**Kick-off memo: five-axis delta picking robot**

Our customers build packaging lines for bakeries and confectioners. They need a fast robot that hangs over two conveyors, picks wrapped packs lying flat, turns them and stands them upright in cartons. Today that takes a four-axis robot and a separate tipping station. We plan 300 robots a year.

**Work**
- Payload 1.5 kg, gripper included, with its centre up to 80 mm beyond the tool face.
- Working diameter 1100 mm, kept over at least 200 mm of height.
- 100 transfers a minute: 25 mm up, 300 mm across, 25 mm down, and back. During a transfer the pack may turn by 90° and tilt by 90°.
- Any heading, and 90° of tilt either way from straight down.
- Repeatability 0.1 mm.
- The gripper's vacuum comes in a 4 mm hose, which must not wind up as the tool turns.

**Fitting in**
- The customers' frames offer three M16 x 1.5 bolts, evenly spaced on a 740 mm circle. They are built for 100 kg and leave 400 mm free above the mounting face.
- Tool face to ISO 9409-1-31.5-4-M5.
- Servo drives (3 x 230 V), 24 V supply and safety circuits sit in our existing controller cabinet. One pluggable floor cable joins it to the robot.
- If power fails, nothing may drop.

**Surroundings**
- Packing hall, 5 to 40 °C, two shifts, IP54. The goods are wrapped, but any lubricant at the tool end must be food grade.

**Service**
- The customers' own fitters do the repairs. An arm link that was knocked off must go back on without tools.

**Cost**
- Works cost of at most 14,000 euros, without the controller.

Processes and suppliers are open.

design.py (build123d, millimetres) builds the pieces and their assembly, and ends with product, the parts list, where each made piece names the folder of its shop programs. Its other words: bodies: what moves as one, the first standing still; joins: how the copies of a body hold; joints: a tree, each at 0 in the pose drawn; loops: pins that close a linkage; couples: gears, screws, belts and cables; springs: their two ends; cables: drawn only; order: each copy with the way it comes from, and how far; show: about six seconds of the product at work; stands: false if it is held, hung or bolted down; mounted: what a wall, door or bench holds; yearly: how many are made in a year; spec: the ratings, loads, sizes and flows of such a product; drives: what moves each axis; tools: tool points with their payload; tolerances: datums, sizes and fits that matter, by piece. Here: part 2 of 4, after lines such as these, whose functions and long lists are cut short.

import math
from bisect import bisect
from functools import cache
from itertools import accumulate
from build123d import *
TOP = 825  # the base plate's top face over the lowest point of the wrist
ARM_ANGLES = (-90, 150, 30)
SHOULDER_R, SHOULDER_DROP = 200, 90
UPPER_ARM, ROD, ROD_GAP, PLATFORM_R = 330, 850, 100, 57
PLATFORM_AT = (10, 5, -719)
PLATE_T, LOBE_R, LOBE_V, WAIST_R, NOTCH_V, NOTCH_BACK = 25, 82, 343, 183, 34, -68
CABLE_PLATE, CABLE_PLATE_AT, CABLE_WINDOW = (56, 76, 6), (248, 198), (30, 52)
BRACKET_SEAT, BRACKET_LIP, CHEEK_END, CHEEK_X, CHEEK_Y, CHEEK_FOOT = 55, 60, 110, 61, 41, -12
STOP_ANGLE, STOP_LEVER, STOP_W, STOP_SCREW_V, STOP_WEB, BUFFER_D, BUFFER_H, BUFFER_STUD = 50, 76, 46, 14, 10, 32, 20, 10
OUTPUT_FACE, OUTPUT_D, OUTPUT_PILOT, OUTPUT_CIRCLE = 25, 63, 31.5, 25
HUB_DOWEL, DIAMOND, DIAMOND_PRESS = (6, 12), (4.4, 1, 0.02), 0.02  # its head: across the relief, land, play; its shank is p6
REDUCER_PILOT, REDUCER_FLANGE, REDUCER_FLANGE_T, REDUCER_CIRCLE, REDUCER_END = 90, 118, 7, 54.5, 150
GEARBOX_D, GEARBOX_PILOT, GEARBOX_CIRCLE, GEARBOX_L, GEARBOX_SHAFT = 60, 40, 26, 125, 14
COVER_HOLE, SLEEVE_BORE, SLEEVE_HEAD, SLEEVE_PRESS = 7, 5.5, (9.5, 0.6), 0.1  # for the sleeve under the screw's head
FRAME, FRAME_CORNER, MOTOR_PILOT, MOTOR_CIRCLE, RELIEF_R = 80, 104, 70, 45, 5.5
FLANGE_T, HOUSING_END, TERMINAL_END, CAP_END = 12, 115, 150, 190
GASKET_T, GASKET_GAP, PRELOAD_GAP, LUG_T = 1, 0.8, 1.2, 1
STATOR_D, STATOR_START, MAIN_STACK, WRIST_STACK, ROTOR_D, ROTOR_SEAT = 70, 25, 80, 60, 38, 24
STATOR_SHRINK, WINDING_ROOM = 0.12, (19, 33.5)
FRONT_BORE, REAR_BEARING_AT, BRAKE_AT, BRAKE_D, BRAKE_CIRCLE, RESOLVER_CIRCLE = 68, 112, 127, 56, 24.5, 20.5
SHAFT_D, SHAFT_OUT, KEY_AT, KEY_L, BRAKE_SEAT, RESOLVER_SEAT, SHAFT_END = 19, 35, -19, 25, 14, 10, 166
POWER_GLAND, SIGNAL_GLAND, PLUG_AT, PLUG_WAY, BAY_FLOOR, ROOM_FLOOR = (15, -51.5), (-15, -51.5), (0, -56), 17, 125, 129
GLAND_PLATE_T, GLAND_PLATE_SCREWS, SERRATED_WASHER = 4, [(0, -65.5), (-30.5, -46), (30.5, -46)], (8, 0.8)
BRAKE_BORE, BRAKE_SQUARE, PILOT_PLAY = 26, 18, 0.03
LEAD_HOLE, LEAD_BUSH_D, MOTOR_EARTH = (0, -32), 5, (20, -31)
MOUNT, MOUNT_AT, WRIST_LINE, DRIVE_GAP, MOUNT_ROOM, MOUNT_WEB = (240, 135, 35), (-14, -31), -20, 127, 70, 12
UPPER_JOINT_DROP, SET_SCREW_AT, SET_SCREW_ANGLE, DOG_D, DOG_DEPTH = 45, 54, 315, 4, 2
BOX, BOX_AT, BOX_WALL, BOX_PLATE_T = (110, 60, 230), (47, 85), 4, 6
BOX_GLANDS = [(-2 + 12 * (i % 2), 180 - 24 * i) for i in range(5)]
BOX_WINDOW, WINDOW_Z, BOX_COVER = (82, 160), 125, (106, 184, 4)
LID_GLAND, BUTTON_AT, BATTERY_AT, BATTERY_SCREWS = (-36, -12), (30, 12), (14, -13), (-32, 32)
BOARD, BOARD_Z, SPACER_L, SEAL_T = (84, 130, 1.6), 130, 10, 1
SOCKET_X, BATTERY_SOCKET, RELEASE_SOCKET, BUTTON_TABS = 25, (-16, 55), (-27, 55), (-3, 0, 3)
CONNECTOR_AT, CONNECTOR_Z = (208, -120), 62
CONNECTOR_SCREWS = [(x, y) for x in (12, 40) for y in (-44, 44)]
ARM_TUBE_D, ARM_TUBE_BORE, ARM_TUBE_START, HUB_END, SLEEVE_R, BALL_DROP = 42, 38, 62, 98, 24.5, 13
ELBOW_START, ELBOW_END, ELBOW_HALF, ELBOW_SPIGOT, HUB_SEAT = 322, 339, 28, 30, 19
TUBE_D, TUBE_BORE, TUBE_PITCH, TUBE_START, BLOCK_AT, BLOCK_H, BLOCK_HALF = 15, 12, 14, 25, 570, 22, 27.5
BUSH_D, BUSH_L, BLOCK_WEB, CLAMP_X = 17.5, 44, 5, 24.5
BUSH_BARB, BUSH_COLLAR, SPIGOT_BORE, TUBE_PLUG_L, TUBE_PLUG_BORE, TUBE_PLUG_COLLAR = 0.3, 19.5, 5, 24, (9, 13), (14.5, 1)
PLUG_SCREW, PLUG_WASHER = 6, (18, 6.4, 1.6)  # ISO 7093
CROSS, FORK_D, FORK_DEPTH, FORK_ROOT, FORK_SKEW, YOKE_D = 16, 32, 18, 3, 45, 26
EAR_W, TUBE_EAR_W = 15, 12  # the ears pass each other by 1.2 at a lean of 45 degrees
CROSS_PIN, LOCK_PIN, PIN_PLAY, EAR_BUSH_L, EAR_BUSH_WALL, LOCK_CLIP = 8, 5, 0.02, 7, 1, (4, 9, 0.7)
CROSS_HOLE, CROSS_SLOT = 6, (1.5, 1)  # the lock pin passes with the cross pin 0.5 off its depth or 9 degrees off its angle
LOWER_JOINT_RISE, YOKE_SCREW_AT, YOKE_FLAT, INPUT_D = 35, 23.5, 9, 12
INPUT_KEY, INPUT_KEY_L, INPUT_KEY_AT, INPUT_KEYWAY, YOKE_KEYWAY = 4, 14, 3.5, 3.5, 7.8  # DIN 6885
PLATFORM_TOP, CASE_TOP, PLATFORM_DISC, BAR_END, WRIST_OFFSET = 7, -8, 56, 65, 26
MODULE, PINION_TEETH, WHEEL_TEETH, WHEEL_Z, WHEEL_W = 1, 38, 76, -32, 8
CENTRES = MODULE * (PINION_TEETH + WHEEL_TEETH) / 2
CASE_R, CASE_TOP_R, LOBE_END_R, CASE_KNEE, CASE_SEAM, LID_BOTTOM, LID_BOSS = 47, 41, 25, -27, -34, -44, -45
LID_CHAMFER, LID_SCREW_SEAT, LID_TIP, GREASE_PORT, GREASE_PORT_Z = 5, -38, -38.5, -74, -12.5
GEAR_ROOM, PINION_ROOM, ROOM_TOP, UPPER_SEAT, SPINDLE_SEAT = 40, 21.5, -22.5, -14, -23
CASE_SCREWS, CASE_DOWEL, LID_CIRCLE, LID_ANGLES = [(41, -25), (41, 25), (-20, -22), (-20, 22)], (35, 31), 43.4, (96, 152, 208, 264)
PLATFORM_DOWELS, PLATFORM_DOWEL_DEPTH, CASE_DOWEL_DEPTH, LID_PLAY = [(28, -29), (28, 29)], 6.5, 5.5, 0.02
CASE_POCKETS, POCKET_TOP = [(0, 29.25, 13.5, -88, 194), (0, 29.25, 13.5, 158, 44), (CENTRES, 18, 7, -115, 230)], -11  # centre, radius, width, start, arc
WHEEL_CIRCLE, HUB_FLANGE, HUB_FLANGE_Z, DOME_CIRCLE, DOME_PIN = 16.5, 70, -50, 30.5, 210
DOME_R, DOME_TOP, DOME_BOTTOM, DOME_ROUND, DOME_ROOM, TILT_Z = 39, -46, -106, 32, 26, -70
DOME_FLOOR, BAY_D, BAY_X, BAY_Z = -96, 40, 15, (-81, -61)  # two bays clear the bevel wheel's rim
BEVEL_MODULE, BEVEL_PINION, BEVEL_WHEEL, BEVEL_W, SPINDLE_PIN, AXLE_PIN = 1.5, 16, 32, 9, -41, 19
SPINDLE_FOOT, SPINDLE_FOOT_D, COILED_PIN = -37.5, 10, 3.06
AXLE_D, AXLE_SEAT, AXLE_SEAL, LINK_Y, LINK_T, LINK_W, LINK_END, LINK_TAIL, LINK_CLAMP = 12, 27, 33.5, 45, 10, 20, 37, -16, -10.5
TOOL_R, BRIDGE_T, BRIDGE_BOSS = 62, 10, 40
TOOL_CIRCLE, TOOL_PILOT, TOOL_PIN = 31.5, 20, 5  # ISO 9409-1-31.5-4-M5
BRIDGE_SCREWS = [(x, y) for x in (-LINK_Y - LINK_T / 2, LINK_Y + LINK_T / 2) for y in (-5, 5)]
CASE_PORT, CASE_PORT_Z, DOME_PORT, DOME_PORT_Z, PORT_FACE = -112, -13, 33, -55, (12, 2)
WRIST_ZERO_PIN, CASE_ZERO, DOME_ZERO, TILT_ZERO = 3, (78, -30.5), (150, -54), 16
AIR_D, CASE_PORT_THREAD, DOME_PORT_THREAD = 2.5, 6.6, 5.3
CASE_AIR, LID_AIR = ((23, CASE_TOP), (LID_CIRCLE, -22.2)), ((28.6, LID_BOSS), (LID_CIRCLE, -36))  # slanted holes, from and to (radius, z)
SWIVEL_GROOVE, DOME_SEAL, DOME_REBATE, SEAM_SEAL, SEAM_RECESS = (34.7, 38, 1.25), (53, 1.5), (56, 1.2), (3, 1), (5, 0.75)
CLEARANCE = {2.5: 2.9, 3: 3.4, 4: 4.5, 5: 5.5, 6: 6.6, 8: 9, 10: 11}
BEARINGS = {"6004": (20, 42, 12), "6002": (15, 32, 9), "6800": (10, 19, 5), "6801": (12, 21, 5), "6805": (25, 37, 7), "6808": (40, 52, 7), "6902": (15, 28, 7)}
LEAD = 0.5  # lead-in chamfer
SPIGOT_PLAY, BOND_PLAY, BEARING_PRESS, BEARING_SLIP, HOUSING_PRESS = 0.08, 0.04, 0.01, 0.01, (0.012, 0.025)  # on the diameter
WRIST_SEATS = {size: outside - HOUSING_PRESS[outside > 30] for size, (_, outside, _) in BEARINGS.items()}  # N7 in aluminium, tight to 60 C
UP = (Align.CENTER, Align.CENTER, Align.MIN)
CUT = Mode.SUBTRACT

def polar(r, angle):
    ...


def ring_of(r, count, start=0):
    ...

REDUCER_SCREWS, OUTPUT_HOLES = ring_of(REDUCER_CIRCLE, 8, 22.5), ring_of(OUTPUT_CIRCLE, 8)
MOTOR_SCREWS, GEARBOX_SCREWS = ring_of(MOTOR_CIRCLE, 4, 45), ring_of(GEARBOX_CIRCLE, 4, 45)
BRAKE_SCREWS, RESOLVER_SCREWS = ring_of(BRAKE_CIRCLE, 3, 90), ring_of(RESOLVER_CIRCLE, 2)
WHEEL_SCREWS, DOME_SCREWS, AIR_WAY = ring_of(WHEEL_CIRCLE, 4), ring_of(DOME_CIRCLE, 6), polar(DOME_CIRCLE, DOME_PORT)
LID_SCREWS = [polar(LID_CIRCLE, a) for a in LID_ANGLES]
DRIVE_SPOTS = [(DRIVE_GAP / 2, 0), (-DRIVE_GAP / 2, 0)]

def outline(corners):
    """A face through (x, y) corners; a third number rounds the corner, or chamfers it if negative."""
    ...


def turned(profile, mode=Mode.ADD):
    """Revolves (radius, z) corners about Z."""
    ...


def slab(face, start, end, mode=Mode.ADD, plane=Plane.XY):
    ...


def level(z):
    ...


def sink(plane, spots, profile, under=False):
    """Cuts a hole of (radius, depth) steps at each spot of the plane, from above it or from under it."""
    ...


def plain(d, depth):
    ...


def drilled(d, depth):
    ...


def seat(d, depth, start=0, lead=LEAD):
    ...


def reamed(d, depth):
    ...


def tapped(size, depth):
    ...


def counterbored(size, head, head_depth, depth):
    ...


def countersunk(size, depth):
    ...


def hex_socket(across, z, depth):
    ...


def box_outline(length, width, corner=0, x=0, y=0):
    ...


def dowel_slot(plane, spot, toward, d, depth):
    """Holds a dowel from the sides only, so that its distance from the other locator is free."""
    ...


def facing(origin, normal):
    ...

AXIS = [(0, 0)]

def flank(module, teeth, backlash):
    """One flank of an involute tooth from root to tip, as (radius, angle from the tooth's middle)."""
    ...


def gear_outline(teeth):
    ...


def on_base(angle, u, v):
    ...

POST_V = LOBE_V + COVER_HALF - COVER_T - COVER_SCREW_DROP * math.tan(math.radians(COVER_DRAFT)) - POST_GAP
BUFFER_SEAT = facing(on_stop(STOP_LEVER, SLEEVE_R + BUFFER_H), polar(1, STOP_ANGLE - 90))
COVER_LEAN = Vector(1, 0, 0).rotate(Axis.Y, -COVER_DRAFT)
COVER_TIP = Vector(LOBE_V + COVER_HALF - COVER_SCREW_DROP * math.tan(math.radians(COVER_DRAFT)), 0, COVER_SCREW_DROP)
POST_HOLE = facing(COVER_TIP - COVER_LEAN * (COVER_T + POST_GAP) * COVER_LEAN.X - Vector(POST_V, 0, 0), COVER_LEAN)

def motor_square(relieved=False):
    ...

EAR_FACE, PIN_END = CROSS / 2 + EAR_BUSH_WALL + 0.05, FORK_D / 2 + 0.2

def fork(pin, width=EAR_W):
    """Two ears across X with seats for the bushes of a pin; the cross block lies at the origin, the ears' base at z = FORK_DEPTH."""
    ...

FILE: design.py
def make_drive_yoke():
    """Keyed on a wrist gearbox's shaft; its set screw's dog stands in a hole in that shaft"""
    end, bore = SET_SCREW_AT + 9, GEARBOX_SHAFT / 2 + 0.01
    with BuildPart() as yoke:
        fork(CROSS_PIN)
        turned([(0, FORK_DEPTH), (FORK_D / 2, FORK_DEPTH), (FORK_D / 2, FORK_DEPTH + 5), (YOKE_D / 2, FORK_DEPTH + 9), (YOKE_D / 2, end, -LEAD), (0, end)])
        sink(level(end), AXIS, seat(2 * bore, end))
        slab(box_outline(5, 9.3, y=9.3 / 2), FORK_DEPTH - FORK_ROOT, end, CUT)  # DIN 6885
        way = Vector(*polar(1, SET_SCREW_ANGLE))
        sink(facing(way * (YOKE_D / 2 + 1) + Vector(0, 0, SET_SCREW_AT), way), AXIS, plain(6, YOKE_D / 2 - 3))
    return yoke.part


def make_wrist_yoke():
    end = LOWER_JOINT_RISE - CASE_TOP - 4
    with BuildPart() as yoke:
        fork(CROSS_PIN)
        turned([(0, FORK_DEPTH), (FORK_D / 2, FORK_DEPTH), (FORK_D / 2, FORK_DEPTH + 4), (10.5, FORK_DEPTH + 11), (10.5, end, -LEAD), (0, end)])
        sink(level(end), AXIS, seat(INPUT_D + 0.02, end))
        slab(box_outline(YOKE_KEYWAY, INPUT_KEY, x=YOKE_KEYWAY / 2), FORK_DEPTH - FORK_ROOT, end, CUT)
        for side in (-1, 1):
            slab(box_outline(FORK_D, 10, y=side * (YOKE_FLAT + 5)), 0, end, CUT)
        sink(Plane.XZ.offset(YOKE_FLAT), [(0, YOKE_SCREW_AT)], plain(4.1, 2 * YOKE_FLAT))
    return yoke.part


YOKE_TUBES = [polar(side * TUBE_PITCH, FORK_SKEW) for side in (1, -1)]


def make_tube_yoke():
    """Joins two tubes to a universal joint. The tubes stand askew, so that both forks of a shaft are in phase."""
    plate, r, hollow = FORK_DEPTH + 3, TUBE_BORE / 2 - 0.08, SPIGOT_BORE / 2
    with BuildPart() as yoke:
        fork(LOCK_PIN, TUBE_EAR_W)
        turned([(0, FORK_DEPTH), (FORK_D / 2, FORK_DEPTH), (FORK_D / 2, plate), (0, plate)])
        with BuildSketch(level(plate)) as plan:
            SlotCenterToCenter(2 * TUBE_PITCH, TUBE_D, rotation=FORK_SKEW)
            Circle(FORK_D / 2)
            fillet([v for v in plan.vertices() if abs(Vector(v).length - FORK_D / 2) < 0.01 and abs(Vector(v).rotate(Axis.Z, -FORK_SKEW).Y) < TUBE_D / 2 + 0.1], 5)
        extrude(amount=TUBE_START - plate)
        with Locations(*YOKE_TUBES):
            add(turned([(hollow, TUBE_START), (r, TUBE_START), (r, TUBE_START + 20, -LEAD), (hollow, TUBE_START + 20)], Mode.PRIVATE))
    return yoke.part


def make_cross_block():
    """Both pins slide in by hand and turn in the bushes of their forks. They are bonded in its bores with medium retaining compound, so no press force goes through a bush."""
    with BuildPart() as block:
        Box(CROSS, CROSS, CROSS)
        chamfer(block.edges().filter_by(Axis.Z), 2)
        for plane, pin in ((Plane.YZ, CROSS_PIN), (Plane.XZ, LOCK_PIN)):
            sink(plane.offset(CROSS / 2), AXIS, seat(pin + PIN_PLAY, CROSS, lead=0.3))
    return block.part


def make_cross_pin():
    """Runs from ear to ear of a steel yoke, and the lock pin passes through it. The setting tool clocks it by a blade in its slot and stops on the ear, which leaves it flush"""
    end, (width, depth) = FORK_D / 2, CROSS_SLOT
    with BuildPart() as pin:
        turned([(0, -end), (CROSS_PIN / 2, -end, -LEAD), (CROSS_PIN / 2, end, -LEAD), (0, end)])
        sink(Plane.XZ.offset(CROSS_PIN / 2), AXIS, plain(CROSS_HOLE, CROSS_PIN))
        slab(box_outline(2 * CROSS_PIN, width), end - depth, end, CUT)
    return pin.part


def make_lock_pin():
    """Runs from ear to ear of a tube yoke, between its head and a clip."""
    (groove, _, clip), r = LOCK_CLIP, LOCK_PIN / 2
    with BuildPart() as pin:
        turned([(0, PIN_END + 1.5), (3.75, PIN_END + 1.5, -LEAD), (3.75, PIN_END), (r, PIN_END), (r, -PIN_END), (groove / 2, -PIN_END), (groove / 2, -PIN_END - clip - 0.05), (r, -PIN_END - clip - 0.05),
                (r, -PIN_END - 2.2, -0.3), (0, -PIN_END - 2.2)])  # groove to DIN 6799
    return pin.part


def make_guide_block():
    """Clamps its own two tubes (along X) and carries the bushes for the other two (along Y)."""
    with BuildPart() as block:
        lobe, arm, end = BUSH_D / 2 + 2.5, TUBE_D / 2 + 3, BLOCK_HALF + 0.5
        quarter = [(end, BLOCK_WEB, 1), (TUBE_PITCH + 6, arm, 6), (lobe, arm, 3.3), (lobe, TUBE_PITCH + lobe, lobe)]
        half = quarter + [(-x, y, r) for x, y, r in quarter[::-1]]
        slab(outline(half + [(-x, -y, r) for x, y, r in half]), -BLOCK_H / 2, BLOCK_H / 2)
        for side in (-1, 1):
            slab(box_outline(2 * BLOCK_HALF + 2, 30, y=side * (BLOCK_WEB + 15)), -3.4, 3.4, CUT)
            slab(box_outline(BLOCK_HALF, 1.5, x=side * (TUBE_PITCH + BLOCK_HALF / 2)), -BLOCK_H, BLOCK_H, CUT)
            sink(facing((side * CLAMP_X, -side * BLOCK_WEB, 0), (0, -side, 0)), AXIS, [*plain(CLEARANCE[3], BLOCK_WEB), (1.5, BLOCK_WEB), (1.5, 2 * BLOCK_WEB)])
        sink(level(-BLOCK_H / 2), [(-TUBE_PITCH, 0), (TUBE_PITCH, 0)], seat(TUBE_D, BLOCK_H, lead=0.3), under=True)
        sink(level(-BLOCK_H / 2), [(0, -TUBE_PITCH), (0, TUBE_PITCH)], seat(BUSH_D, BLOCK_H, lead=0.3), under=True)
    return block.part


def make_guide_bush():
    """Its collar is the shaft's end stop and its barb keeps it in the block. Pressing takes up half the play of its bore."""
    bore, r, tip, half = TUBE_D / 2 + 0.09, BUSH_D / 2 + 0.045, BUSH_D / 2 - 0.05, BLOCK_H / 2
    with BuildPart() as bush:
        turned([(bore, -BUSH_L / 2, -0.3), (BUSH_COLLAR / 2, -BUSH_L / 2, -0.3), (BUSH_COLLAR / 2, -half), (r, -half), (r, half + 0.1), (r + BUSH_BARB, half + 0.1), (r + BUSH_BARB, half + 1), (tip, half + 4),
                (tip, BUSH_L / 2, -LEAD), (bore, BUSH_L / 2, -0.3)])
    return bush.part


def make_tube_plug():
    """Bonded in a shaft tube's free end, where it bears the guide block's clamp. A screwed-on washer keeps the block on the tube.
    Its collar is slimmer than the tube: with the washers off and the clamps loose, the halves draw apart and the blocks come off for new bushes"""
    r, (collar, high) = TUBE_BORE / 2 - 0.05, TUBE_PLUG_COLLAR
    with BuildPart() as plug:
        turned([(0, high), (collar / 2, high, -LEAD), (collar / 2, 0), (r, 0), (r, -TUBE_PLUG_L, -LEAD), (0, -TUBE_PLUG_L)])
        sink(level(-TUBE_PLUG_L), AXIS, drilled(*TUBE_PLUG_BORE), under=True)
        sink(level(high), AXIS, plain(PLUG_SCREW, TUBE_PLUG_L))
    return plug.part


# Platform and wrist


def on_platform(x, y):
    p = Vector(x - WRIST_OFFSET, y).rotate(Axis.Z, WRIST_LINE)
    return p.X, p.Y


def make_platform():
    with BuildPart() as platform:
        with BuildSketch(level(CASE_TOP)) as plan:
            Circle(PLATFORM_DISC)
            for a in ARM_ANGLES:
                add(Rot(0, 0, a) * box_outline(BAR_END, 2 * ELBOW_HALF, 1.5, x=BAR_END / 2))
            fillet([v for v in plan.vertices() if abs(Vector(v).length - PLATFORM_DISC) < 0.01], 3.3)
            with Locations(on_platform(CENTRES / 2, 0)):
                SlotCenterToCenter(CENTRES, 33, rotation=WRIST_LINE, mode=CUT)
        extrude(amount=PLATFORM_TOP - CASE_TOP)
        sink(level(PLATFORM_TOP), [on_platform(*p) for p in CASE_SCREWS], counterbored(4, 7.5, 8, PLATFORM_TOP - CASE_TOP))
        sink(level(CASE_TOP), [on_platform(*p) for p in PLATFORM_DOWELS], [*seat(4, 6.5), (1.9, 6.5), (1.9, 8), (0, 9.1)], under=True)
        for a in ARM_ANGLES:
            for side in (-1, 1):
                sink(facing(on_base(a, PLATFORM_R, side * ELBOW_HALF), on_base(a, 0, side)), AXIS, tapped(6, 13))
    return platform.part


def case_outline(r):
    angle = math.degrees(math.acos((r - LOBE_END_R) / CENTRES))
    big, small = ([Vector(x, 0) + Vector(*polar(size, a)) for a in (angle, way, -angle)] for x, size, way in ((0, r, 180), (CENTRES, LOBE_END_R, 0)))
    return Face(Wire([Edge.make_three_point_arc(*big), Edge.make_line(big[2], small[2]), Edge.make_three_point_arc(*small[::-1]), Edge.make_line(small[0], big[0])]))


CASE_SLOPE = (CASE_R - CASE_TOP_R) / (CASE_TOP - CASE_KNEE)
CASE_INLET, GREASE_INLET = (facing((*polar(CASE_TOP_R + (CASE_TOP - z) * CASE_SLOPE, a), z), (*polar(1, a), CASE_SLOPE)) for a, z in ((CASE_PORT, CASE_PORT_Z), (GREASE_PORT, GREASE_PORT_Z)))
CASE_ZERO_HOLE, DOME_ZERO_HOLE = (facing((*polar(r, a), z), polar(1, a)) for r, (a, z) in ((CASE_R, CASE_ZERO), (DOME_R, DOME_ZERO)))
TILT_ZERO_HOLES = [facing((0, side * DOME_R, TILT_Z - TILT_ZERO), (0, side, 0)) for side in (-1, 1)]
DOME_OUTLET = facing((*polar(DOME_R - PORT_FACE[1], DOME_PORT), DOME_PORT_Z), polar(1, DOME_PORT))
INPUTS, AIR_DROP = [(0, 0), (CENTRES, 0)], polar(LID_CIRCLE, CASE_PORT)


def slanted(start, end, run_in=3):
    """The mouth of a slanted air hole, a little outside the face, and its depth from there."""
    a, b = (Vector(*polar(r, CASE_PORT), z) for r, z in (start, end))
    return facing(a + (a - b).normalized() * run_in, a - b), (a - b).length + run_in


(CASE_AIR_MOUTH, CASE_AIR_DEPTH), (LID_AIR_MOUTH, LID_AIR_DEPTH) = slanted(*CASE_AIR), slanted(*LID_AIR)
AIR_PLUG_THREAD, AIR_RISER, AIR_STUB = 13.5, 11, 3
LID_SPIGOT = GEAR_ROOM - LID_PLAY / 2


def make_gear_case():
    """Holds the spur gears in food-grade grease. The wheel's room is bored with the bearing seats and centres the lid; the dowel only clocks it."""
    with BuildPart() as case:
        loft([level(CASE_KNEE) * case_outline(CASE_R), level(CASE_TOP) * case_outline(CASE_TOP_R)], ruled=True)
        slab(case_outline(CASE_R), CASE_SEAM, CASE_KNEE)
        for spot, room, bearing, relief in zip(INPUTS, (GEAR_ROOM, PINION_ROOM), ("6805", "6801"), (17, 9.5)):
            floor, deep = ROOM_TOP - CASE_SEAM, UPPER_SEAT - CASE_SEAM
            sink(level(CASE_SEAM), [spot], [*plain(2 * room, floor), *seat(WRIST_SEATS[bearing], deep, floor), (relief, deep), (relief, deep + 0.5)], under=True)
        with BuildSketch(level(ROOM_TOP)):
            for x, r, width, start, arc in CASE_POCKETS:
                SlotArc(Edge.make_three_point_arc(*(Vector(x, 0) + Vector(*polar(r, start + arc * k / 2)) for k in range(3))), width)
        extrude(amount=POCKET_TOP - ROOM_TOP, mode=CUT)
        sink(level(CASE_TOP), INPUTS, [*seat(22, 4), (9.5, 4), (9.5, 6)])
        sink(level(CASE_TOP), CASE_SCREWS, tapped(4, 10.2))
        sink(level(CASE_SEAM), CASE_SCREWS[:2], tapped(4, 9.1), under=True)
        sink(level(CASE_SEAM), LID_SCREWS, tapped(2.5, 7), under=True)
        dowel_slot(level(CASE_SEAM + CASE_DOWEL_DEPTH), CASE_DOWEL, INPUTS[0], 3, CASE_DOWEL_DEPTH)
        sink(level(CASE_TOP), PLATFORM_DOWELS[:1], reamed(4, PLATFORM_DOWEL_DEPTH))
        dowel_slot(level(CASE_TOP), PLATFORM_DOWELS[1], PLATFORM_DOWELS[0], 4, PLATFORM_DOWEL_DEPTH)
        sink(CASE_INLET, AXIS, tapped(5, CASE_PORT_THREAD))
        sink(GREASE_INLET, AXIS, plain(5, 9))  # its plug is set flush in thread locker, which seals it
        sink(CASE_ZERO_HOLE, AXIS, drilled(WRIST_ZERO_PIN, 4))
        sink(CASE_AIR_MOUTH, AXIS, [*plain(3, AIR_PLUG_THREAD), (AIR_D / 2, AIR_PLUG_THREAD), *drilled(AIR_D, CASE_AIR_DEPTH)[1:]])
        sink(level(CASE_SEAM), [AIR_DROP], drilled(AIR_D, AIR_RISER), under=True)
    return case.part


def make_case_lid():
    """Bedded on the case in food-grade sealant, which isn't drawn"""
    (inner, outer, depth), tip, sunk = SWIVEL_GROOVE, CENTRES + LOBE_END_R, LID_SCREW_SEAT - LID_BOTTOM
    with BuildPart() as lid:
        slab(case_outline(CASE_R), LID_BOTTOM, CASE_SEAM)
        chamfer(lid.faces().sort_by(Axis.Z)[0].edges(), LID_CHAMFER)
        slab(outline([(CASE_TOP_R, LID_BOTTOM), (tip, LID_TIP), (tip + 1, LID_TIP), (tip + 1, LID_BOTTOM)]), -CASE_R, CASE_R, CUT, Plane.XZ)
        turned([(0, LID_BOSS), (DOME_R, LID_BOSS), (DOME_R, CASE_SEAM), (LID_SPIGOT, CASE_SEAM), (LID_SPIGOT, CASE_SEAM + 1, -0.3), (0, CASE_SEAM + 1)])
        sink(level(CASE_SEAM + 1), AXIS, [*seat(WRIST_SEATS["6808"], 8), (25, 8), (25, CASE_SEAM + 1 - LID_BOSS)])
        sink(level(CASE_SEAM), INPUTS[1:], [*seat(WRIST_SEATS["6800"], 5), (8, 5), (8, 5.5)])
        sink(level(LID_BOTTOM), LID_SCREWS, counterbored(2.5, 5, sunk, CASE_SEAM - LID_BOTTOM), under=True)
        sink(level(LID_BOTTOM), CASE_SCREWS[:2], counterbored(4, 7.5, sunk, CASE_SEAM - LID_BOTTOM), under=True)
        sink(level(CASE_SEAM), [CASE_DOWEL], reamed(3, 5.2))
        turned([(inner, LID_BOSS), (outer, LID_BOSS), (outer, LID_BOSS + depth), (inner, LID_BOSS + depth)], CUT)
        sink(level(CASE_SEAM), [AIR_DROP], [*plain(*SEAM_RECESS), (AIR_D / 2, SEAM_RECESS[1]), *drilled(AIR_D, AIR_STUB)[1:]])
        sink(LID_AIR_MOUTH, AXIS, drilled(AIR_D, LID_AIR_DEPTH))
    return lid.part


INPUT_TOP, INPUT_SCREW = LOWER_JOINT_RISE - FORK_DEPTH - 0.5, LOWER_JOINT_RISE - YOKE_SCREW_AT
PINION_Z = (WHEEL_Z - 0.5, WHEEL_Z + WHEEL_W + 0.5)


def input_end():
    """The keyway and the screw's thread in a shank that takes a wrist yoke."""
    slab(box_outline(INPUT_KEY, INPUT_KEY_L, INPUT_KEY / 2, y=INPUT_KEY_AT), INPUT_KEYWAY, INPUT_D, CUT, Plane.YZ)
    sink(Plane.XZ.offset(INPUT_D / 2), [(0, INPUT_SCREW)], plain(4, INPUT_D))


def make_pinion_shaft():
    foot, neck = ((BEARINGS[size][0] - BEARING_SLIP) / 2 for size in ("6800", "6801"))  # g5: both bearings are pressed into lid and case first, and the shaft slides in
    with BuildPart() as shaft:
        turned([(0, CASE_SEAM - 5), (foot, CASE_SEAM - 5, -LEAD), (foot, CASE_SEAM), (6.3, CASE_SEAM), (6.3, PINION_Z[0]), (7.3, PINION_Z[0]), (7.3, UPPER_SEAT - 5), (neck, UPPER_SEAT - 5), (neck, UPPER_SEAT),
                (INPUT_D / 2 - 0.02, UPPER_SEAT + 1), (INPUT_D / 2 - 0.02, INPUT_TOP, -LEAD), (0, INPUT_TOP)])
        slab(gear_outline(PINION_TEETH), *PINION_Z)
        input_end()
    return shaft.part


def make_spur_wheel():
    web = WHEEL_Z + 3
    with BuildPart() as wheel:
        slab(gear_outline(WHEEL_TEETH), WHEEL_Z, WHEEL_Z + WHEEL_W)
        turned([(0, CASE_SEAM), (21.5, CASE_SEAM), (21.5, WHEEL_Z), (0, WHEEL_Z)])
        sink(level(WHEEL_Z + WHEEL_W), AXIS, [(33, 0), (33, WHEEL_Z + WHEEL_W - web, 0.8), (13.5, WHEEL_Z + WHEEL_W - web), (13.5, WHEEL_Z + WHEEL_W - CASE_SEAM)])
        sink(level(CASE_SEAM), AXIS, seat(27, 1), under=True)
        sink(level(web), WHEEL_SCREWS, plain(3.2, web - CASE_SEAM))
        sink(level(web), [polar(WHEEL_CIRCLE, 225)], plain(3, web - CASE_SEAM))
        sink(level(web), ring_of(27.5, 10), plain(8, web - WHEEL_Z))
    return wheel.part

def make_rotor_hub():
    """The hollow shaft of axis 4: it carries the wheel, the dome and the spindle's bearings. Hard anodised for the hub seal."""
    flange, neck = HUB_FLANGE / 2 - 0.02, (BEARINGS["6805"][0] - BEARING_SLIP) / 2
    upper, foot = ((BEARINGS[size][1] - BEARING_PRESS) / 2 for size in ("6801", "6902"))
    with BuildPart() as hub:
        turned([(upper, UPPER_SEAT, -0.3), (neck, UPPER_SEAT, -LEAD), (neck, UPPER_SEAT - 7), (13.49, UPPER_SEAT - 7, -0.3), (13.49, CASE_SEAM), (20, CASE_SEAM, -0.3), (20, CASE_SEAM - 7), (21, CASE_SEAM - 7, -0.3),
                (21, HUB_FLANGE_Z + 4), (flange, HUB_FLANGE_Z + 4), (flange, HUB_FLANGE_Z, -LEAD), (foot + 5.5, HUB_FLANGE_Z), (foot, SPINDLE_FOOT - 8), (foot, SPINDLE_FOOT), (12.5, SPINDLE_FOOT),
                (12.5, SPINDLE_FOOT + 1), (8.5, SPINDLE_FOOT + 1), (8.5, SPINDLE_SEAT), (upper, SPINDLE_SEAT)])
        sink(level(CASE_SEAM), WHEEL_SCREWS, tapped(3, 8))
        sink(level(HUB_FLANGE_Z + 4), [AIR_WAY], plain(AIR_D, 4))
        sink(level(HUB_FLANGE_Z + 4), [polar(DOME_CIRCLE, DOME_PIN)], plain(3, 4))
        sink(level(CASE_SEAM), [polar(WHEEL_CIRCLE, 225)], drilled(3, 7))
        sink(level(HUB_FLANGE_Z + 4), DOME_SCREWS, countersunk(3, 4))
    return hub.part


def make_spindle():
    groove = SPINDLE_SEAT + 5
    with BuildPart() as spindle:
        turned([(0, -53), (SPINDLE_FOOT_D / 2, -53, -LEAD), (SPINDLE_FOOT_D / 2, SPINDLE_FOOT), (7, SPINDLE_FOOT), (7, SPINDLE_SEAT), (INPUT_D / 2, SPINDLE_SEAT), (INPUT_D / 2, groove), (5.75, groove), (5.75, groove + 1.1),
                (INPUT_D / 2, groove + 1.1), (INPUT_D / 2, INPUT_TOP, -LEAD), (0, INPUT_TOP)])  # groove to DIN 471
        input_end()
        sink(Plane.XZ.offset(INPUT_D / 2), [(0, SPINDLE_PIN)], plain(3, INPUT_D))
    return spindle.part


def make_wrist_dome():
    """Holds the bevel gears in food-grade grease. Hard anodised; its rim is the swivel seal's track, greased and masked from the paint."""
    ring, rebate, floor = WRIST_SEATS["6801"] / 2, DOME_REBATE[0] / 2, HUB_FLANGE_Z - DOME_REBATE[1]
    with BuildPart() as dome:
        turned([(0, DOME_BOTTOM), (DOME_R, DOME_BOTTOM, DOME_ROUND), (DOME_R, DOME_TOP), (HUB_FLANGE / 2, DOME_TOP, -LEAD), (HUB_FLANGE / 2, HUB_FLANGE_Z), (rebate, HUB_FLANGE_Z), (rebate, floor), (DOME_ROOM, floor),
                (DOME_ROOM, DOME_FLOOR, -6), (0, DOME_FLOOR)])
        sink(level(BAY_Z[1]), [(-BAY_X, 0), (BAY_X, 0)], plain(BAY_D, BAY_Z[1] - BAY_Z[0]))
        for side in (-1, 1):
            sink(facing((0, side * DOME_R, TILT_Z), (0, side, 0)), AXIS, [*plain(22, DOME_R - AXLE_SEAL), (ring, DOME_R - AXLE_SEAL), (ring, DOME_R - AXLE_SEAT), (9, DOME_R - AXLE_SEAT), (9, DOME_R - 20)])
        sink(level(HUB_FLANGE_Z), DOME_SCREWS, tapped(3, 7.5))
        sink(level(HUB_FLANGE_Z), [polar(DOME_CIRCLE, DOME_PIN)], drilled(3, 7))
        sink(DOME_OUTLET, AXIS, plain(*PORT_FACE), under=True)
        sink(DOME_OUTLET, AXIS, tapped(5, DOME_PORT_THREAD))
        for hole in (DOME_ZERO_HOLE, *TILT_ZERO_HOLES):
            sink(hole, AXIS, drilled(WRIST_ZERO_PIN, 6))
        sink(level(HUB_FLANGE_Z), [AIR_WAY], drilled(AIR_D, HUB_FLANGE_Z - DOME_PORT_Z))
    return dome.part


def make_tilt_axle():
    end, r, groove = LINK_Y + LINK_T, AXLE_D / 2, AXLE_SEAT + 5
    half = [(r, groove), (5.75, groove), (5.75, groove + 1.1), (r, groove + 1.1), (r, end, -LEAD), (0, end)]  # grooves to DIN 471
    with BuildPart() as axle:
        turned([(c[0], -c[1], *c[2:]) for c in half[::-1]] + half)
        sink(Plane.XZ.offset(r), [(0, z) for z in (AXLE_PIN, -LINK_Y - LINK_T / 2, LINK_Y + LINK_T / 2)], plain(3, AXLE_D))
    return axle.part


def make_side_link():
    """Clamped and pinned on the tilt axle (along Z); x toward the tool."""
    with BuildPart() as link:
        slab(outline([(LINK_TAIL, -LINK_W / 2, 7), (LINK_END, -LINK_W / 2), (LINK_END, LINK_W / 2), (LINK_TAIL, LINK_W / 2, 7)]), -LINK_T / 2, LINK_T / 2)
        sink(level(LINK_T / 2), AXIS, seat(AXLE_D, LINK_T))
        sink(level(LINK_T / 2), [(TILT_ZERO, 0)], plain(WRIST_ZERO_PIN, LINK_T))
        slab(box_outline(-LINK_TAIL, 1.5, x=LINK_TAIL / 2 - 1), -LINK_T, LINK_T, CUT)
        sink(Plane.XZ.offset(LINK_W / 2), [(LINK_CLAMP, 0)], [*counterbored(3, 6, 3, LINK_W / 2), (1.5, LINK_W / 2), (1.5, LINK_W)])
        sink(Plane.XZ.offset(LINK_W / 2), AXIS, plain(3, LINK_W))
        sink(Plane.YZ.offset(LINK_END), [(y, 0) for _, y in BRIDGE_SCREWS[:2]], tapped(4, 11))
    return link.part


def make_tool_bridge():
    """z = 0 is the tool face."""
    end, height = LINK_Y + LINK_T, TOOL_R - LINK_END
    with BuildPart() as bridge:
        with BuildSketch() as plan:
            Rectangle(2 * end, LINK_W)
            Circle(BRIDGE_BOSS / 2)
            fillet([v for v in plan.vertices() if abs(abs(v.Y) - LINK_W / 2) < 0.01 and abs(v.X) < end - 1], 25)
        extrude(amount=height)
        slab(outline([(-end, height), (-end, 0, 18), (end, 0, 18), (end, height), (LINK_Y, height), (LINK_Y, BRIDGE_T, 10), (-LINK_Y, BRIDGE_T, 10), (-LINK_Y, height)]), -BRIDGE_BOSS, BRIDGE_BOSS, Mode.INTERSECT, Plane.XZ)
        sink(Plane.XY, AXIS, seat(TOOL_PILOT, BRIDGE_T), under=True)
        sink(Plane.XY, ring_of(TOOL_CIRCLE / 2, 4), plain(5, BRIDGE_T), under=True)
        sink(Plane.XY, [polar(TOOL_CIRCLE / 2, 225)], plain(TOOL_PIN, BRIDGE_T), under=True)
        sink(Plane.XY, BRIDGE_SCREWS, plain(CLEARANCE[4], height), under=True)
        for x, y in BRIDGE_SCREWS:
            slab(box_outline(17.4, 7.4, 3.7, x + math.copysign(5, x), y), 0, height - 7, CUT)
    return bridge.part


# Bought parts


@cache
def make_cap_screw(size, length):
    head, key = {2.5: (4.5, 2), 3: (5.5, 2.5), 4: (7, 3), 5: (8.5, 4), 6: (10, 5), 8: (13, 6), 10: (16, 8)}[size]
    with BuildPart() as screw:
        turned([(0, -length), (size / 2, -length, -0.12 * size), (size / 2, 0), (head / 2, 0), (head / 2, size, -0.08 * size), (0, size)])
        hex_socket(key, size, 0.55 * size)
    return screw.part


def make_bonding_screw(size, length):
    """A cap screw on its captive serrated washer, which is drawn as tightened; z = 0 under the head."""
    outside, thick = SERRATED_WASHER
    with BuildPart() as screw:
        add(make_cap_screw(size, length))
        turned([(0, -thick), (outside / 2, -thick), (outside / 2, 0), (0, 0)])
    return screw.part


@cache
def make_button_screw(size, length):
    head, high, key = {3: (5.7, 1.65, 2), 4: (7.6, 2.2, 2.5), 5: (9.5, 2.75, 3), 6: (10.5, 3.3, 4)}[size]
    with BuildPart() as screw:
        turned([(0, -length), (size / 2, -length, -0.12 * size), (size / 2, 0), (head / 2, 0), (head / 2, 0.15 * high), (0.36 * head, 0.7 * high), (0.21 * head, high), (0, high)])
        hex_socket(key, high, 0.6 * high)
    return screw.part


@cache
def make_sunk_screw(size, length):
    with BuildPart() as screw:
        turned([(0, -length), (size / 2, -length, -0.1 * size), (size / 2, -0.62 * size), (1.12 * size, 0), (0, 0)])
        hex_socket({3: 2, 4: 2.5}[size], 0, 0.45 * size)
    return screw.part


def make_set_screw(size, length):
    with BuildPart() as screw:
        turned([(0, -length), (size / 2, -length, -0.15 * size), (size / 2, 0), (0, 0)])
        hex_socket(size / 2, 0, 2.5)
    return screw.part


def make_dog_screw():
    with BuildPart() as screw:
        turned([(0, 0), (DOG_D / 2, 0, -0.3), (DOG_D / 2, 3), (3, 3.5), (3, 8), (0, 8)])
        hex_socket(3, 8, 2.5)
    return screw.part


def make_buffer():
    with BuildPart() as buffer:
        turned([(0, -BUFFER_STUD), (4, -BUFFER_STUD, -1), (4, 0), (BUFFER_D / 2, 0), (BUFFER_D / 2, BUFFER_H, 3), (0, BUFFER_H)])
    return buffer.part


def make_ear_bush(pin):
    """z = 0 under its flange. The bore is drawn as pressed in."""
    bore, r, flange = pin / 2 + 0.02, pin / 2 + EAR_BUSH_WALL + 0.02, pin / 2 + 3
    with BuildPart() as bush:
        turned([(bore, -EAR_BUSH_WALL), (flange, -EAR_BUSH_WALL), (flange, 0), (r, 0), (r, EAR_BUSH_L - EAR_BUSH_WALL, -0.3), (bore, EAR_BUSH_L - EAR_BUSH_WALL)])
    return bush.part


def make_lead_bush():
    r = LEAD_BUSH_D / 2 + 0.03
    with BuildPart() as bush:
        turned([(1.6, HOUSING_END - 2), (r, HOUSING_END - 2, -0.3), (r, ROOM_FLOOR), (r + 1, ROOM_FLOOR), (r + 1, ROOM_FLOOR + 1), (1.6, ROOM_FLOOR + 1)])
    return bush.part


def make_swivel_seal():
    """A PTFE jacket that opens outward, with a spring between its lips, which are drawn free. Its heel clings in the lid's groove."""
    (inner, outer, depth), low, squeeze = SWIVEL_GROOVE, DOME_TOP, 0.15
    high = LID_BOSS + depth
    with BuildPart() as seal:
        turned([(inner - 0.1, low + 0.3), (outer - 1.6, low + 0.3), (outer - 1.2, low - squeeze), (outer - 0.3, low - squeeze), (outer - 0.3, low + 0.5), (inner + 1, low + 0.8), (inner + 1, high - 0.6), (outer - 0.3, high - 0.5),
                (outer - 0.3, high + squeeze), (outer - 1.2, high + squeeze), (outer - 1.6, high), (inner - 0.1, high)])
    return seal.part


def make_lock_clip():
    groove, outside, thick = LOCK_CLIP
    with BuildPart() as clip:
        turned([(groove / 2, 0), (outside / 2, 0), (outside / 2, thick), (groove / 2, thick)])
        slab(box_outline(outside, 0.85 * groove, x=outside / 2), 0, thick, CUT)
    return clip.part


@cache
def make_dowel(d, length):
    with BuildPart() as dowel:
        turned([(0, 0), (d / 2, 0, -0.1 * d), (d / 2, length, -0.1 * d), (0, length)])
    return dowel.part


def make_diamond_pin(d, length):
    """Its shank is pressed into the hub with the relief toward the pilot, so that the head's two lands only clock the arm"""
    (across, land, play), half = DIAMOND, length / 2
    shank, r = (d + DIAMOND_PRESS) / 2, (d - play) / 2
    with BuildPart() as pin:
        turned([(0, 0), (shank, 0, -0.1 * d), (shank, half), (r, half), (r, length, -0.1 * d), (0, length)])
        for side in (-1, 1):
            slab(outline([(side * x, y) for x, y in ((across / 2, 0), (land / 2, d / 2), (d, d / 2), (d, -d / 2), (land / 2, -d / 2))]), half, length, CUT)
    return pin.part


def make_cover_sleeve():
    """Pressed into the cover's hole. It is longer than the wall is thick, so the screw tightens metal on metal; z = 0 under its collar"""
    (head, high), r, length = SLEEVE_HEAD, (COVER_HOLE + SLEEVE_PRESS) / 2, (COVER_TIP - Vector(POST_V, 0, 0) - POST_HOLE.origin).length
    with BuildPart() as sleeve:
        turned([(SLEEVE_BORE / 2, high), (head / 2, high), (head / 2, 0), (r, 0), (r, -length, -0.3), (SLEEVE_BORE / 2, -length)])
    return sleeve.part


@cache
def make_tube(d, bore, length):
    with BuildPart() as tube:
        turned([(bore / 2, 0), (d / 2, 0), (d / 2, length), (bore / 2, length)])
    return tube.part


@cache
def make_bearing_ring(name, outer):
    bore, outside, width = BEARINGS[name]
    split, rim = (bore + 0.32 * (outside - bore)) / 2, outside / 2 - 0.14 * (outside - bore)
    with BuildPart() as ring:
        if outer:
            turned([(split + 0.2, 0.3), (rim, 0.3), (rim, 0), (outside / 2, 0, -0.3), (outside / 2, width, -0.3), (rim, width), (rim, width - 0.3), (split + 0.2, width - 0.3)])
        else:
            turned([(bore / 2, 0, -0.3), (split, 0), (split, width), (bore / 2, width, -0.3)])
    return ring.part


@cache
def make_lip_seal(bore, outside, width):
    with BuildPart() as seal:
        turned([(bore / 2 + 0.6, width), (outside / 2, width), (outside / 2, 0), (outside / 2 - 1.4, 0), (outside / 2 - 1.4, width - 1.4), (bore / 2 + 1.4, width - 1.4), (bore / 2 + 1.4, 0.4), (bore / 2 + 0.5, 0.4), (bore / 2 - 0.1, 1.2)])
    return seal.part


def make_circlip():
    with BuildPart() as clip:
        turned([(5.75, 0), (7.4, 0), (7.4, 1), (5.75, 1)])
        slab(box_outline(5, 1.5, x=7), 0, 1, CUT)
    return clip.part


@cache
def make_o_ring(bore, cord):
    with BuildPart() as ring:
        Torus((bore + cord) / 2, cord / 2)
    return ring.part


@cache
def make_key(width, length):
    with BuildPart() as key:
        slab(box_outline(width, length, width / 2), 0, width, plane=Plane.YZ)
    return key.part


@cache
def make_gland(size, cable):
    flats, nut, high = {12: (15, 16.8, 22), 16: (19, 21.2, 25)}[size]
    with BuildPart() as gland:
        turned([(cable / 2, -8), (size / 2, -8), (size / 2, 5.5), (nut / 2, 5.5), (nut / 2, high, -2.5), (cable / 2, high)])
        with BuildSketch():
            RegularPolygon(flats / 2, 6, major_radius=False)
            Circle(cable / 2, mode=CUT)
        extrude(amount=3.5)
    return gland.part


@cache
def make_low_gland(size, cable):
    with BuildPart() as gland:
        turned([(cable / 2, -8), (size / 2, -8), (size / 2, 0), (size / 2 + 2.5, 0), (size / 2 + 2.5, 10, 3), (cable / 2, 10)])
        with BuildSketch():
            RegularPolygon(size / 2 + 3, 6, major_radius=False)
            Circle(cable / 2, mode=CUT)
        extrude(amount=5)
    return gland.part


def make_rotor(stack):
    with BuildPart() as rotor:
        turned([(ROTOR_SEAT / 2 + 0.03, 0, -LEAD), (ROTOR_D / 2, 0), (ROTOR_D / 2, stack), (ROTOR_SEAT / 2 + 0.03, stack)])
    return rotor.part


@cache
def make_ring_terminal(size):
    """A crimp terminal on its toothed washer; the wire leaves toward +x."""
    with BuildPart() as terminal:
        turned([(size / 2 + 0.15, 0), (size, 0), (size, LUG_T), (size / 2 + 0.15, LUG_T)])
        slab(box_outline(size + 4, 4, x=1.25 * size + 2), 0, LUG_T)
        slab(box_outline(5, 4, x=1.75 * size + 1.5), LUG_T, 4)
    return terminal.part


def make_air_fitting():
    with BuildPart() as fitting:
        turned([(1.2, -4), (2.5, -4), (2.5, 0), (4, 0), (5, 2), (5, 8), (3.5, 8), (3.5, 6), (4.2, 6), (4.2, 4), (1.2, 4)])
    return fitting.part


def make_fitting_collar():
    with BuildPart() as collar:
        turned([(2, 4), (4.2, 4), (4.2, 6), (3.5, 6), (3.5, 8.5), (5, 8.5), (5, 10, 0.6), (2, 10)])
    return collar.part


def motor_adapter(start, end):
    """The square end of a reducer that takes the motor, with the plug over its input."""
    slab(motor_square(), start, end)
    with Locations(Plane.XZ.offset(FRAME / 2)), Locations((0, end - 22)):
        Cylinder(6, 1.5, align=UP)
        Cylinder(2.5, 1.5, align=UP, mode=CUT)
    sink(level(end), AXIS, [*plain(MOTOR_PILOT + 5.6, 1.6), (MOTOR_PILOT / 2, 1.6), (MOTOR_PILOT / 2, 3.5), (17.6, 3.5), (17.6, 20), (21.1, 20), (21.1, 30.2), (17.6, 30.2), (17.6, 50)])
    sink(level(end), MOTOR_SCREWS, plain(5, 12))


def make_reducer_input():
    """z = 0 at the motor's flange."""
    with BuildPart() as hub:
        turned([(0, -58), (5, -58), (5, -49.9), (17.5, -49.9), (17.5, -30.1), (21, -30.1), (21, -20.1), (17.5, -20.1), (17.5, -4), (SHAFT_D / 2, -4, -LEAD), (SHAFT_D / 2, -SHAFT_OUT - 1), (0, -SHAFT_OUT - 1)])
        slab(box_outline(12.3, 6, x=12.3 / 2), -SHAFT_OUT - 1, -4, CUT)
    return hub.part


def make_reducer_case():
    flange = BRACKET_SEAT + REDUCER_FLANGE_T
    with BuildPart() as case:
        turned([(0, BRACKET_SEAT - 12), (REDUCER_PILOT / 2, BRACKET_SEAT - 12, -1), (REDUCER_PILOT / 2, BRACKET_SEAT), (REDUCER_FLANGE / 2, BRACKET_SEAT), (REDUCER_FLANGE / 2, flange), (47.5, flange), (47.5, 112, -3), (0, 112)])
        motor_adapter(112, REDUCER_END)
        turned([(0, 40), (OUTPUT_D / 2 + 0.05, 40), (OUTPUT_D / 2 + 0.05, 49.95), (38.05, 49.95), (38.05, 88.05), (OUTPUT_D / 2 + 0.05, 88.05), (OUTPUT_D / 2 + 0.05, 100), (0, 100)], CUT)
        sink(level(flange), REDUCER_SCREWS, plain(CLEARANCE[5], REDUCER_FLANGE_T))
    return case.part


def make_reducer_output():
    with BuildPart() as flange:
        turned([(0, OUTPUT_FACE), (OUTPUT_D / 2, OUTPUT_FACE, -LEAD), (OUTPUT_D / 2, 50), (38, 50), (38, 88), (OUTPUT_D / 2, 88), (OUTPUT_D / 2, 99.95), (5.05, 99.95), (5.05, 91.9), (0, 91.9)])
        sink(level(OUTPUT_FACE), AXIS, seat(OUTPUT_PILOT, 6), under=True)
        sink(level(OUTPUT_FACE), OUTPUT_HOLES[1:], plain(6, 13), under=True)
        sink(level(OUTPUT_FACE), OUTPUT_HOLES[:1], plain(6, 6), under=True)
    return flange.part


def make_gearbox_case():
    with BuildPart() as case:
        turned([(0, -3), (GEARBOX_PILOT / 2, -3, -LEAD), (GEARBOX_PILOT / 2, 0), (GEARBOX_D / 2, 0, -1), (GEARBOX_D / 2, 40), (34, 44), (34, GEARBOX_L - 45), (0, GEARBOX_L - 45)])
        motor_adapter(GEARBOX_L - 45, GEARBOX_L)
        turned([(0, -3), (8.55, -3), (8.55, 13.95), (22.05, 13.95), (22.05, 60.05), (17.6, 60.05), (17.6, GEARBOX_L - 50), (0, GEARBOX_L - 50)], CUT)
        sink(Plane.XY, GEARBOX_SCREWS, plain(5, 11), under=True)
    return case.part


def make_gearbox_output():
    with BuildPart() as shaft:
        turned([(0, -MOUNT[2] - 5), (GEARBOX_SHAFT / 2, -MOUNT[2] - 5, -LEAD), (GEARBOX_SHAFT / 2, -17), (8.5, -17), (8.5, 14), (22, 14), (22, 60), (17.5, 60), (17.5, GEARBOX_L - 50.05), (5.05, GEARBOX_L - 50.05), (5.05, GEARBOX_L - 58.1), (0, GEARBOX_L - 58.1)])
        slab(box_outline(5, 18, 2.5, y=-29), GEARBOX_SHAFT / 2 - 3, GEARBOX_SHAFT, CUT, Plane.YZ)
        way = polar(1, SET_SCREW_ANGLE - 90)
        sink(facing((*polar(GEARBOX_SHAFT / 2, SET_SCREW_ANGLE - 90), SET_SCREW_AT - UPPER_JOINT_DROP - MOUNT[2]), way), AXIS, plain(DOG_D + 0.1, DOG_DEPTH))  # for the yoke's set screw
    return shaft.part


def make_stator(stack):
    end, r = STATOR_START + stack, (STATOR_D + STATOR_SHRINK) / 2
    with BuildPart() as stator:
        turned([(ROTOR_D / 2 + 0.5, STATOR_START), (22, STATOR_START), (22, STATOR_START - 8, 3), (32, STATOR_START - 8, 3), (32, STATOR_START), (r, STATOR_START), (r, end), (32, end), (32, end + 7, 3), (22, end + 7, 3), (22, end), (ROTOR_D / 2 + 0.5, end)])
    return stator.part


def flatted_bore(d, start, end):
    r = (d + BOND_PLAY) / 2
    slab(Face(Wire.make_circle(r)) - box_outline(10, 20, x=r + 4), start, end, CUT)


def make_brake():
    """Drawn released. Its rim is centred in the terminal housing, and its bore centres the resolver."""
    bore = BRAKE_BORE / 2
    with BuildPart() as brake:
        turned([(bore, BRAKE_AT), (BRAKE_D / 2, BRAKE_AT, -0.3), (BRAKE_D / 2, TERMINAL_END), (bore, TERMINAL_END), (bore, BRAKE_AT + 6.1), (21.5, BRAKE_AT + 6.1), (21.5, BRAKE_AT + 2.9), (bore, BRAKE_AT + 2.9)])
        sink(level(TERMINAL_END), BRAKE_SCREWS, counterbored(3, 5.8, 4, TERMINAL_END - BRAKE_AT))
        sink(level(TERMINAL_END), RESOLVER_SCREWS, plain(3, 8))
    return brake.part


def make_brake_disc():
    """Slides on its square hub, so that the armature clamps it against the counter plate."""
    with BuildPart() as disc:
        slab(Face(Wire.make_circle(21)) - box_outline(BRAKE_SQUARE + 0.06, BRAKE_SQUARE + 0.06, 2), BRAKE_AT + 3, BRAKE_AT + 6)
    return disc.part


def make_brake_hub():
    with BuildPart() as hub:
        slab(box_outline(BRAKE_SQUARE, BRAKE_SQUARE, 3), BRAKE_AT + 1, BRAKE_AT + 14)
        flatted_bore(BRAKE_SEAT, BRAKE_AT, TERMINAL_END)
    return hub.part


def make_resolver_stator():
    pilot = (BRAKE_BORE - PILOT_PLAY) / 2
    with BuildPart() as stator:
        turned([(10.3, TERMINAL_END - 2.5), (pilot, TERMINAL_END - 2.5, -LEAD), (pilot, TERMINAL_END), (24, TERMINAL_END), (24, TERMINAL_END + 2.5), (17, TERMINAL_END + 2.5), (17, SHAFT_END), (10.3, SHAFT_END)])
        sink(level(TERMINAL_END + 2.5), RESOLVER_SCREWS, plain(CLEARANCE[3], 2.5))
    return stator.part


def make_resolver_rotor():
    with BuildPart() as rotor:
        turned([(0, TERMINAL_END + 1), (10, TERMINAL_END + 1), (10, SHAFT_END - 1), (0, SHAFT_END - 1)])
        flatted_bore(RESOLVER_SEAT, TERMINAL_END, SHAFT_END)
    return rotor.part


def make_motor_socket():
    """A keyed socket block for the power and signal plugs, on its post."""
    with BuildPart() as socket:
        slab(box_outline(8, 8, x=PLUG_AT[0], y=PLUG_AT[1]), BAY_FLOOR, TERMINAL_END)
        slab(box_outline(44, 14, 3, y=PLUG_AT[1] + 4), TERMINAL_END, TERMINAL_END + 14)
        for x, y in (POWER_GLAND, SIGNAL_GLAND):
            slab(outline([(x - 5, y - 5), (x + 5, y - 5), (x + 5, y + 5, -2), (x - 5, y + 5)]), TERMINAL_END, TERMINAL_END + 7, CUT)
        sink(level(BAY_FLOOR), [PLUG_AT], plain(3, 10), under=True)
    return socket.part


def make_bevel_gear(teeth, mate, hub, end, bore, pin, collar=None):
    """A straight bevel gear with its apex at the origin and its hub toward +z. A collar takes a bearing's inner ring."""
    cone, distance = math.atan2(teeth, mate), BEVEL_MODULE * math.hypot(teeth, mate) / 2
    along, normal = Vector(math.sin(cone), 0, math.cos(cone)), Vector(math.cos(cone), 0, -math.sin(cone))
    small = 1 - BEVEL_W / distance
    spot = lambda height, f: ((p := (along * distance + normal * height) * f).X, p.Z)
    virtual = teeth / math.cos(cone)
    side, centre = flank(BEVEL_MODULE, virtual, 0.08), BEVEL_MODULE * virtual / 2
    side = [(centre - 1.25 * BEVEL_MODULE - 0.01, side[0][1]), *side[1:], (side[-1][0] + 0.5, side[-1][1] - 20 / centre)]
    gap = [polar(r, way * (180 / virtual - a)) for way in (1, -1) for r, a in side[::way]]
    tooth_gap = Solid.make_loft([Wire.make_polygon([(along * distance + normal * (x - centre) + Vector(0, y, 0)) * f for x, y in gap]) for f in (small - 0.05, 1.05)], True)
    toe, heel = spot(-1.9 * BEVEL_MODULE, small), spot(-1.9 * BEVEL_MODULE, 1)
    back = [(heel[0], collar), (hub / 2, collar)] if collar else [(hub / 2, heel[1])]
    with BuildPart() as gear:
        turned([(bore / 2, toe[1]), toe, spot(BEVEL_MODULE, small), spot(BEVEL_MODULE, 1), heel, *back, (hub / 2, end), (bore / 2, end)])
        add([tooth_gap.rotate(Axis.Z, 360 * i / teeth) for i in range(teeth)], mode=CUT)
        sink(Plane.XZ.offset(hub / 2), [(0, pin)], plain(3, hub))
    return gear.part


def make_spacer():
    with BuildPart() as spacer:
        with BuildSketch():
            RegularPolygon(2.75, 6, major_radius=False)
            Circle(1.5, mode=CUT)
        extrude(amount=SPACER_L)
    return spacer.part


def make_battery():
    with BuildPart() as pack:
        slab(box_outline(56, 18, 3), -20, 0)
        slab(box_outline(72, 9, 4), -7, 0)
        sink(Plane.XY, [(x, 0) for x in BATTERY_SCREWS], plain(3, 7))
    return pack.part


def make_push_button():
    with BuildPart() as button:
        turned([(0, -20), (5, -20), (5, -8), (6, -8), (6, 0), (8.5, 0), (8.5, 3, -1), (4.5, 3), (4.5, 6, 1), (0, 6)])
        for x in BUTTON_TABS:
            slab(box_outline(0.6, 2.8, x=x), -25, -20)
    return button.part


CONNECTOR_SLOPE = Vector(1, 0, 0).rotate(Axis.Y, -35)
CONNECTOR_OUTLETS = [facing((30, 10, 84), CONNECTOR_SLOPE)] + [facing((x, 30 * side, z), (0, side, 0)) for x, side, z in ((14, -1, 84), (22, -1, 58), (16, 1, 78), (16, 1, 30), (37, 1, 44), (28, -1, 32))]
OUTLET_THREADS = [16] * 5 + [12] * 2  # five motor cables, the signal cable and the earth wire


def make_base_connector():
    """The surface housing for the floor cable's plug, which comes from -x. Six cables and the earth wire leave through glands."""
    with BuildPart() as housing:
        slab(outline([(0, 0), (52, 0), (52, 52.6, 6), (16, 104, 4), (0, 104)]), -30, 30, plane=Plane.XZ)
        slab(box_outline(52, 102, 6, x=26), 0, 6)
        slab(box_outline(43, 76, 6, y=CONNECTOR_Z), -14, 0, plane=Plane.YZ)
        slab(outline([(4, 6), (48, 6), (48, 51.3), (14, 99.8), (4, 99.8)]), -26, 26, CUT, Plane.XZ)
        slab(box_outline(35, 68, 4, y=CONNECTOR_Z), -14, -4, CUT, Plane.YZ)
        for place, size in zip(CONNECTOR_OUTLETS, OUTLET_THREADS):
            sink(place.offset(1), AXIS, plain(size, 6))
        sink(level(6), CONNECTOR_SCREWS, plain(CLEARANCE[5], 6))
    return housing.part


def make_floor_plug():
    with BuildPart() as hood:
        slab(box_outline(43, 76, 6, y=CONNECTOR_Z), -40, -14, plane=Plane.YZ)
        loft([Plane.YZ.offset(-40) * box_outline(43, 76, 6, y=CONNECTOR_Z), Plane.YZ.offset(-76) * box_outline(50, 58, 12, y=CONNECTOR_Z)])
        slab(box_outline(34.8, 67.8, 4, y=CONNECTOR_Z), -14, -4, plane=Plane.YZ)
        sink(Plane.YZ.offset(-76), [(0, CONNECTOR_Z)], plain(40, 30), under=True)
    return hood.part


def make_connector_lever():
    with BuildPart() as lever:
        slab(box_outline(55, 108, 8, y=CONNECTOR_Z + 6), -22, -2, plane=Plane.YZ)
        slab(box_outline(43, 76, 6, y=CONNECTOR_Z), -22, -2, CUT, Plane.YZ)
        for z in range(22, 118, 11):
            for side in (-1, 1):
                slab(outline([(-19, z + 4), (-5, z - 1), (-5, z + 4), (-19, z + 9)]), *sorted((side * 24.5, side * 28)), CUT, Plane.XZ)
    return lever.part


def make_plug_gland():
    with BuildPart() as gland:
        turned([(13, -9), (20, -9), (20, 0), (22, 0), (22, 20, -3), (13, 20)])
        with BuildSketch():
            RegularPolygon(28, 6, major_radius=False, rotation=30)
            Circle(13, mode=CUT)
        extrude(amount=15)
    return gland.part


# Places


def frame(origin, x, z):
    return Location(Plane(origin, x, z))


def point(place, *at):
    return (place * Pos(*at)).position


def direction(place, *way):
    return point(place, *way) - place.position


def arm_angle(heading, platform):
    """An upper arm's angle over the level, for a place of the platform."""
    q = Vector(*platform).rotate(Axis.Z, -heading)
    out, up = q.X + PLATFORM_R - SHOULDER_R, q.Z + SHOULDER_DROP
    span = math.hypot(out, up)
    return math.degrees(math.atan2(up, out) + math.acos((span**2 + UPPER_ARM**2 + q.Y**2 - ROD**2) / (2 * UPPER_ARM * span)))


FLIP, Z_UP = Rot(180, 0, 0), Vector(0, 0, 1)
BASE = Pos(0, 0, TOP)
SECTORS = [BASE * Rot(0, 0, a) for a in ARM_ANGLES]
SHOULDERS = [s * frame((SHOULDER_R, 0, -SHOULDER_DROP), (1, 0, 0), (0, -1, 0)) for s in SECTORS]
COVERS = [s * frame((SHOULDER_R, 0, -PLATE_T), (0, -1, 0), (0, 0, -1)) for s in SECTORS]
COVER_SEATS = [c * Location(facing(COVER_TIP, COVER_LEAN)) for c in COVERS]
CABLE_PLATES = [s * Pos(CABLE_PLATE_AT[0], -CABLE_PLATE_AT[1]) for s in SECTORS]
POSE = [arm_angle(a, PLATFORM_AT) for a in ARM_ANGLES]
ARMS = [s * Rot(0, 0, a + math.degrees(math.asin(BALL_DROP / UPPER_ARM))) for s, a in zip(SHOULDERS, POSE)]
MOUNTED = BASE * Pos(*MOUNT_AT) * Rot(0, 0, WRIST_LINE)
GEARBOXES = [MOUNTED * Pos(*spot, MOUNT[2]) for spot in DRIVE_SPOTS]
MOTORS = [s * Pos(0, 0, REDUCER_END) * Rot(0, 0, 90) for s in SHOULDERS] + [g * Pos(0, 0, GEARBOX_L) for g in GEARBOXES]
BOX_FOOT = BASE * Pos(*BOX_AT)
BOX_WALLS = BOX_FOOT * Pos(0, 0, BOX_PLATE_T + GASKET_GAP)
BOX_LID = BOX_WALLS * Pos(0, 0, BOX[2] + GASKET_GAP)
BATTERY_SEATS = [BOX_LID * Pos(BATTERY_AT[0] + x, BATTERY_AT[1], BOX_PLATE_T) for x in BATTERY_SCREWS]
BUTTON = BOX_LID * Pos(*BUTTON_AT, BOX_PLATE_T)
FACING_BACK = Rot(0, 0, 180) * Rot(90, 0, 0)
BOARD_PLACE = BOX_WALLS * Pos(0, BOX_WALL + SPACER_L - BOX[1] / 2, BOARD_Z) * FACING_BACK
WINDOW = BOX_WALLS * Pos(0, BOX[1] / 2 + GASKET_GAP, WINDOW_Z) * FACING_BACK
BOX_GLAND_PLACES, BOX_INLET = [BOX_WALLS * Pos(-BOX[0] / 2, y, z) * Rot(0, -90, 0) for y, z in BOX_GLANDS], BOX_LID * Pos(*LID_GLAND, BOX_PLATE_T)
CONNECTOR = BASE * Pos(*CONNECTOR_AT)
OUTLETS = [CONNECTOR * Location(place) for place in CONNECTOR_OUTLETS]
BUFFERS = [s * Location(BUFFER_SEAT) for s in SHOULDERS]
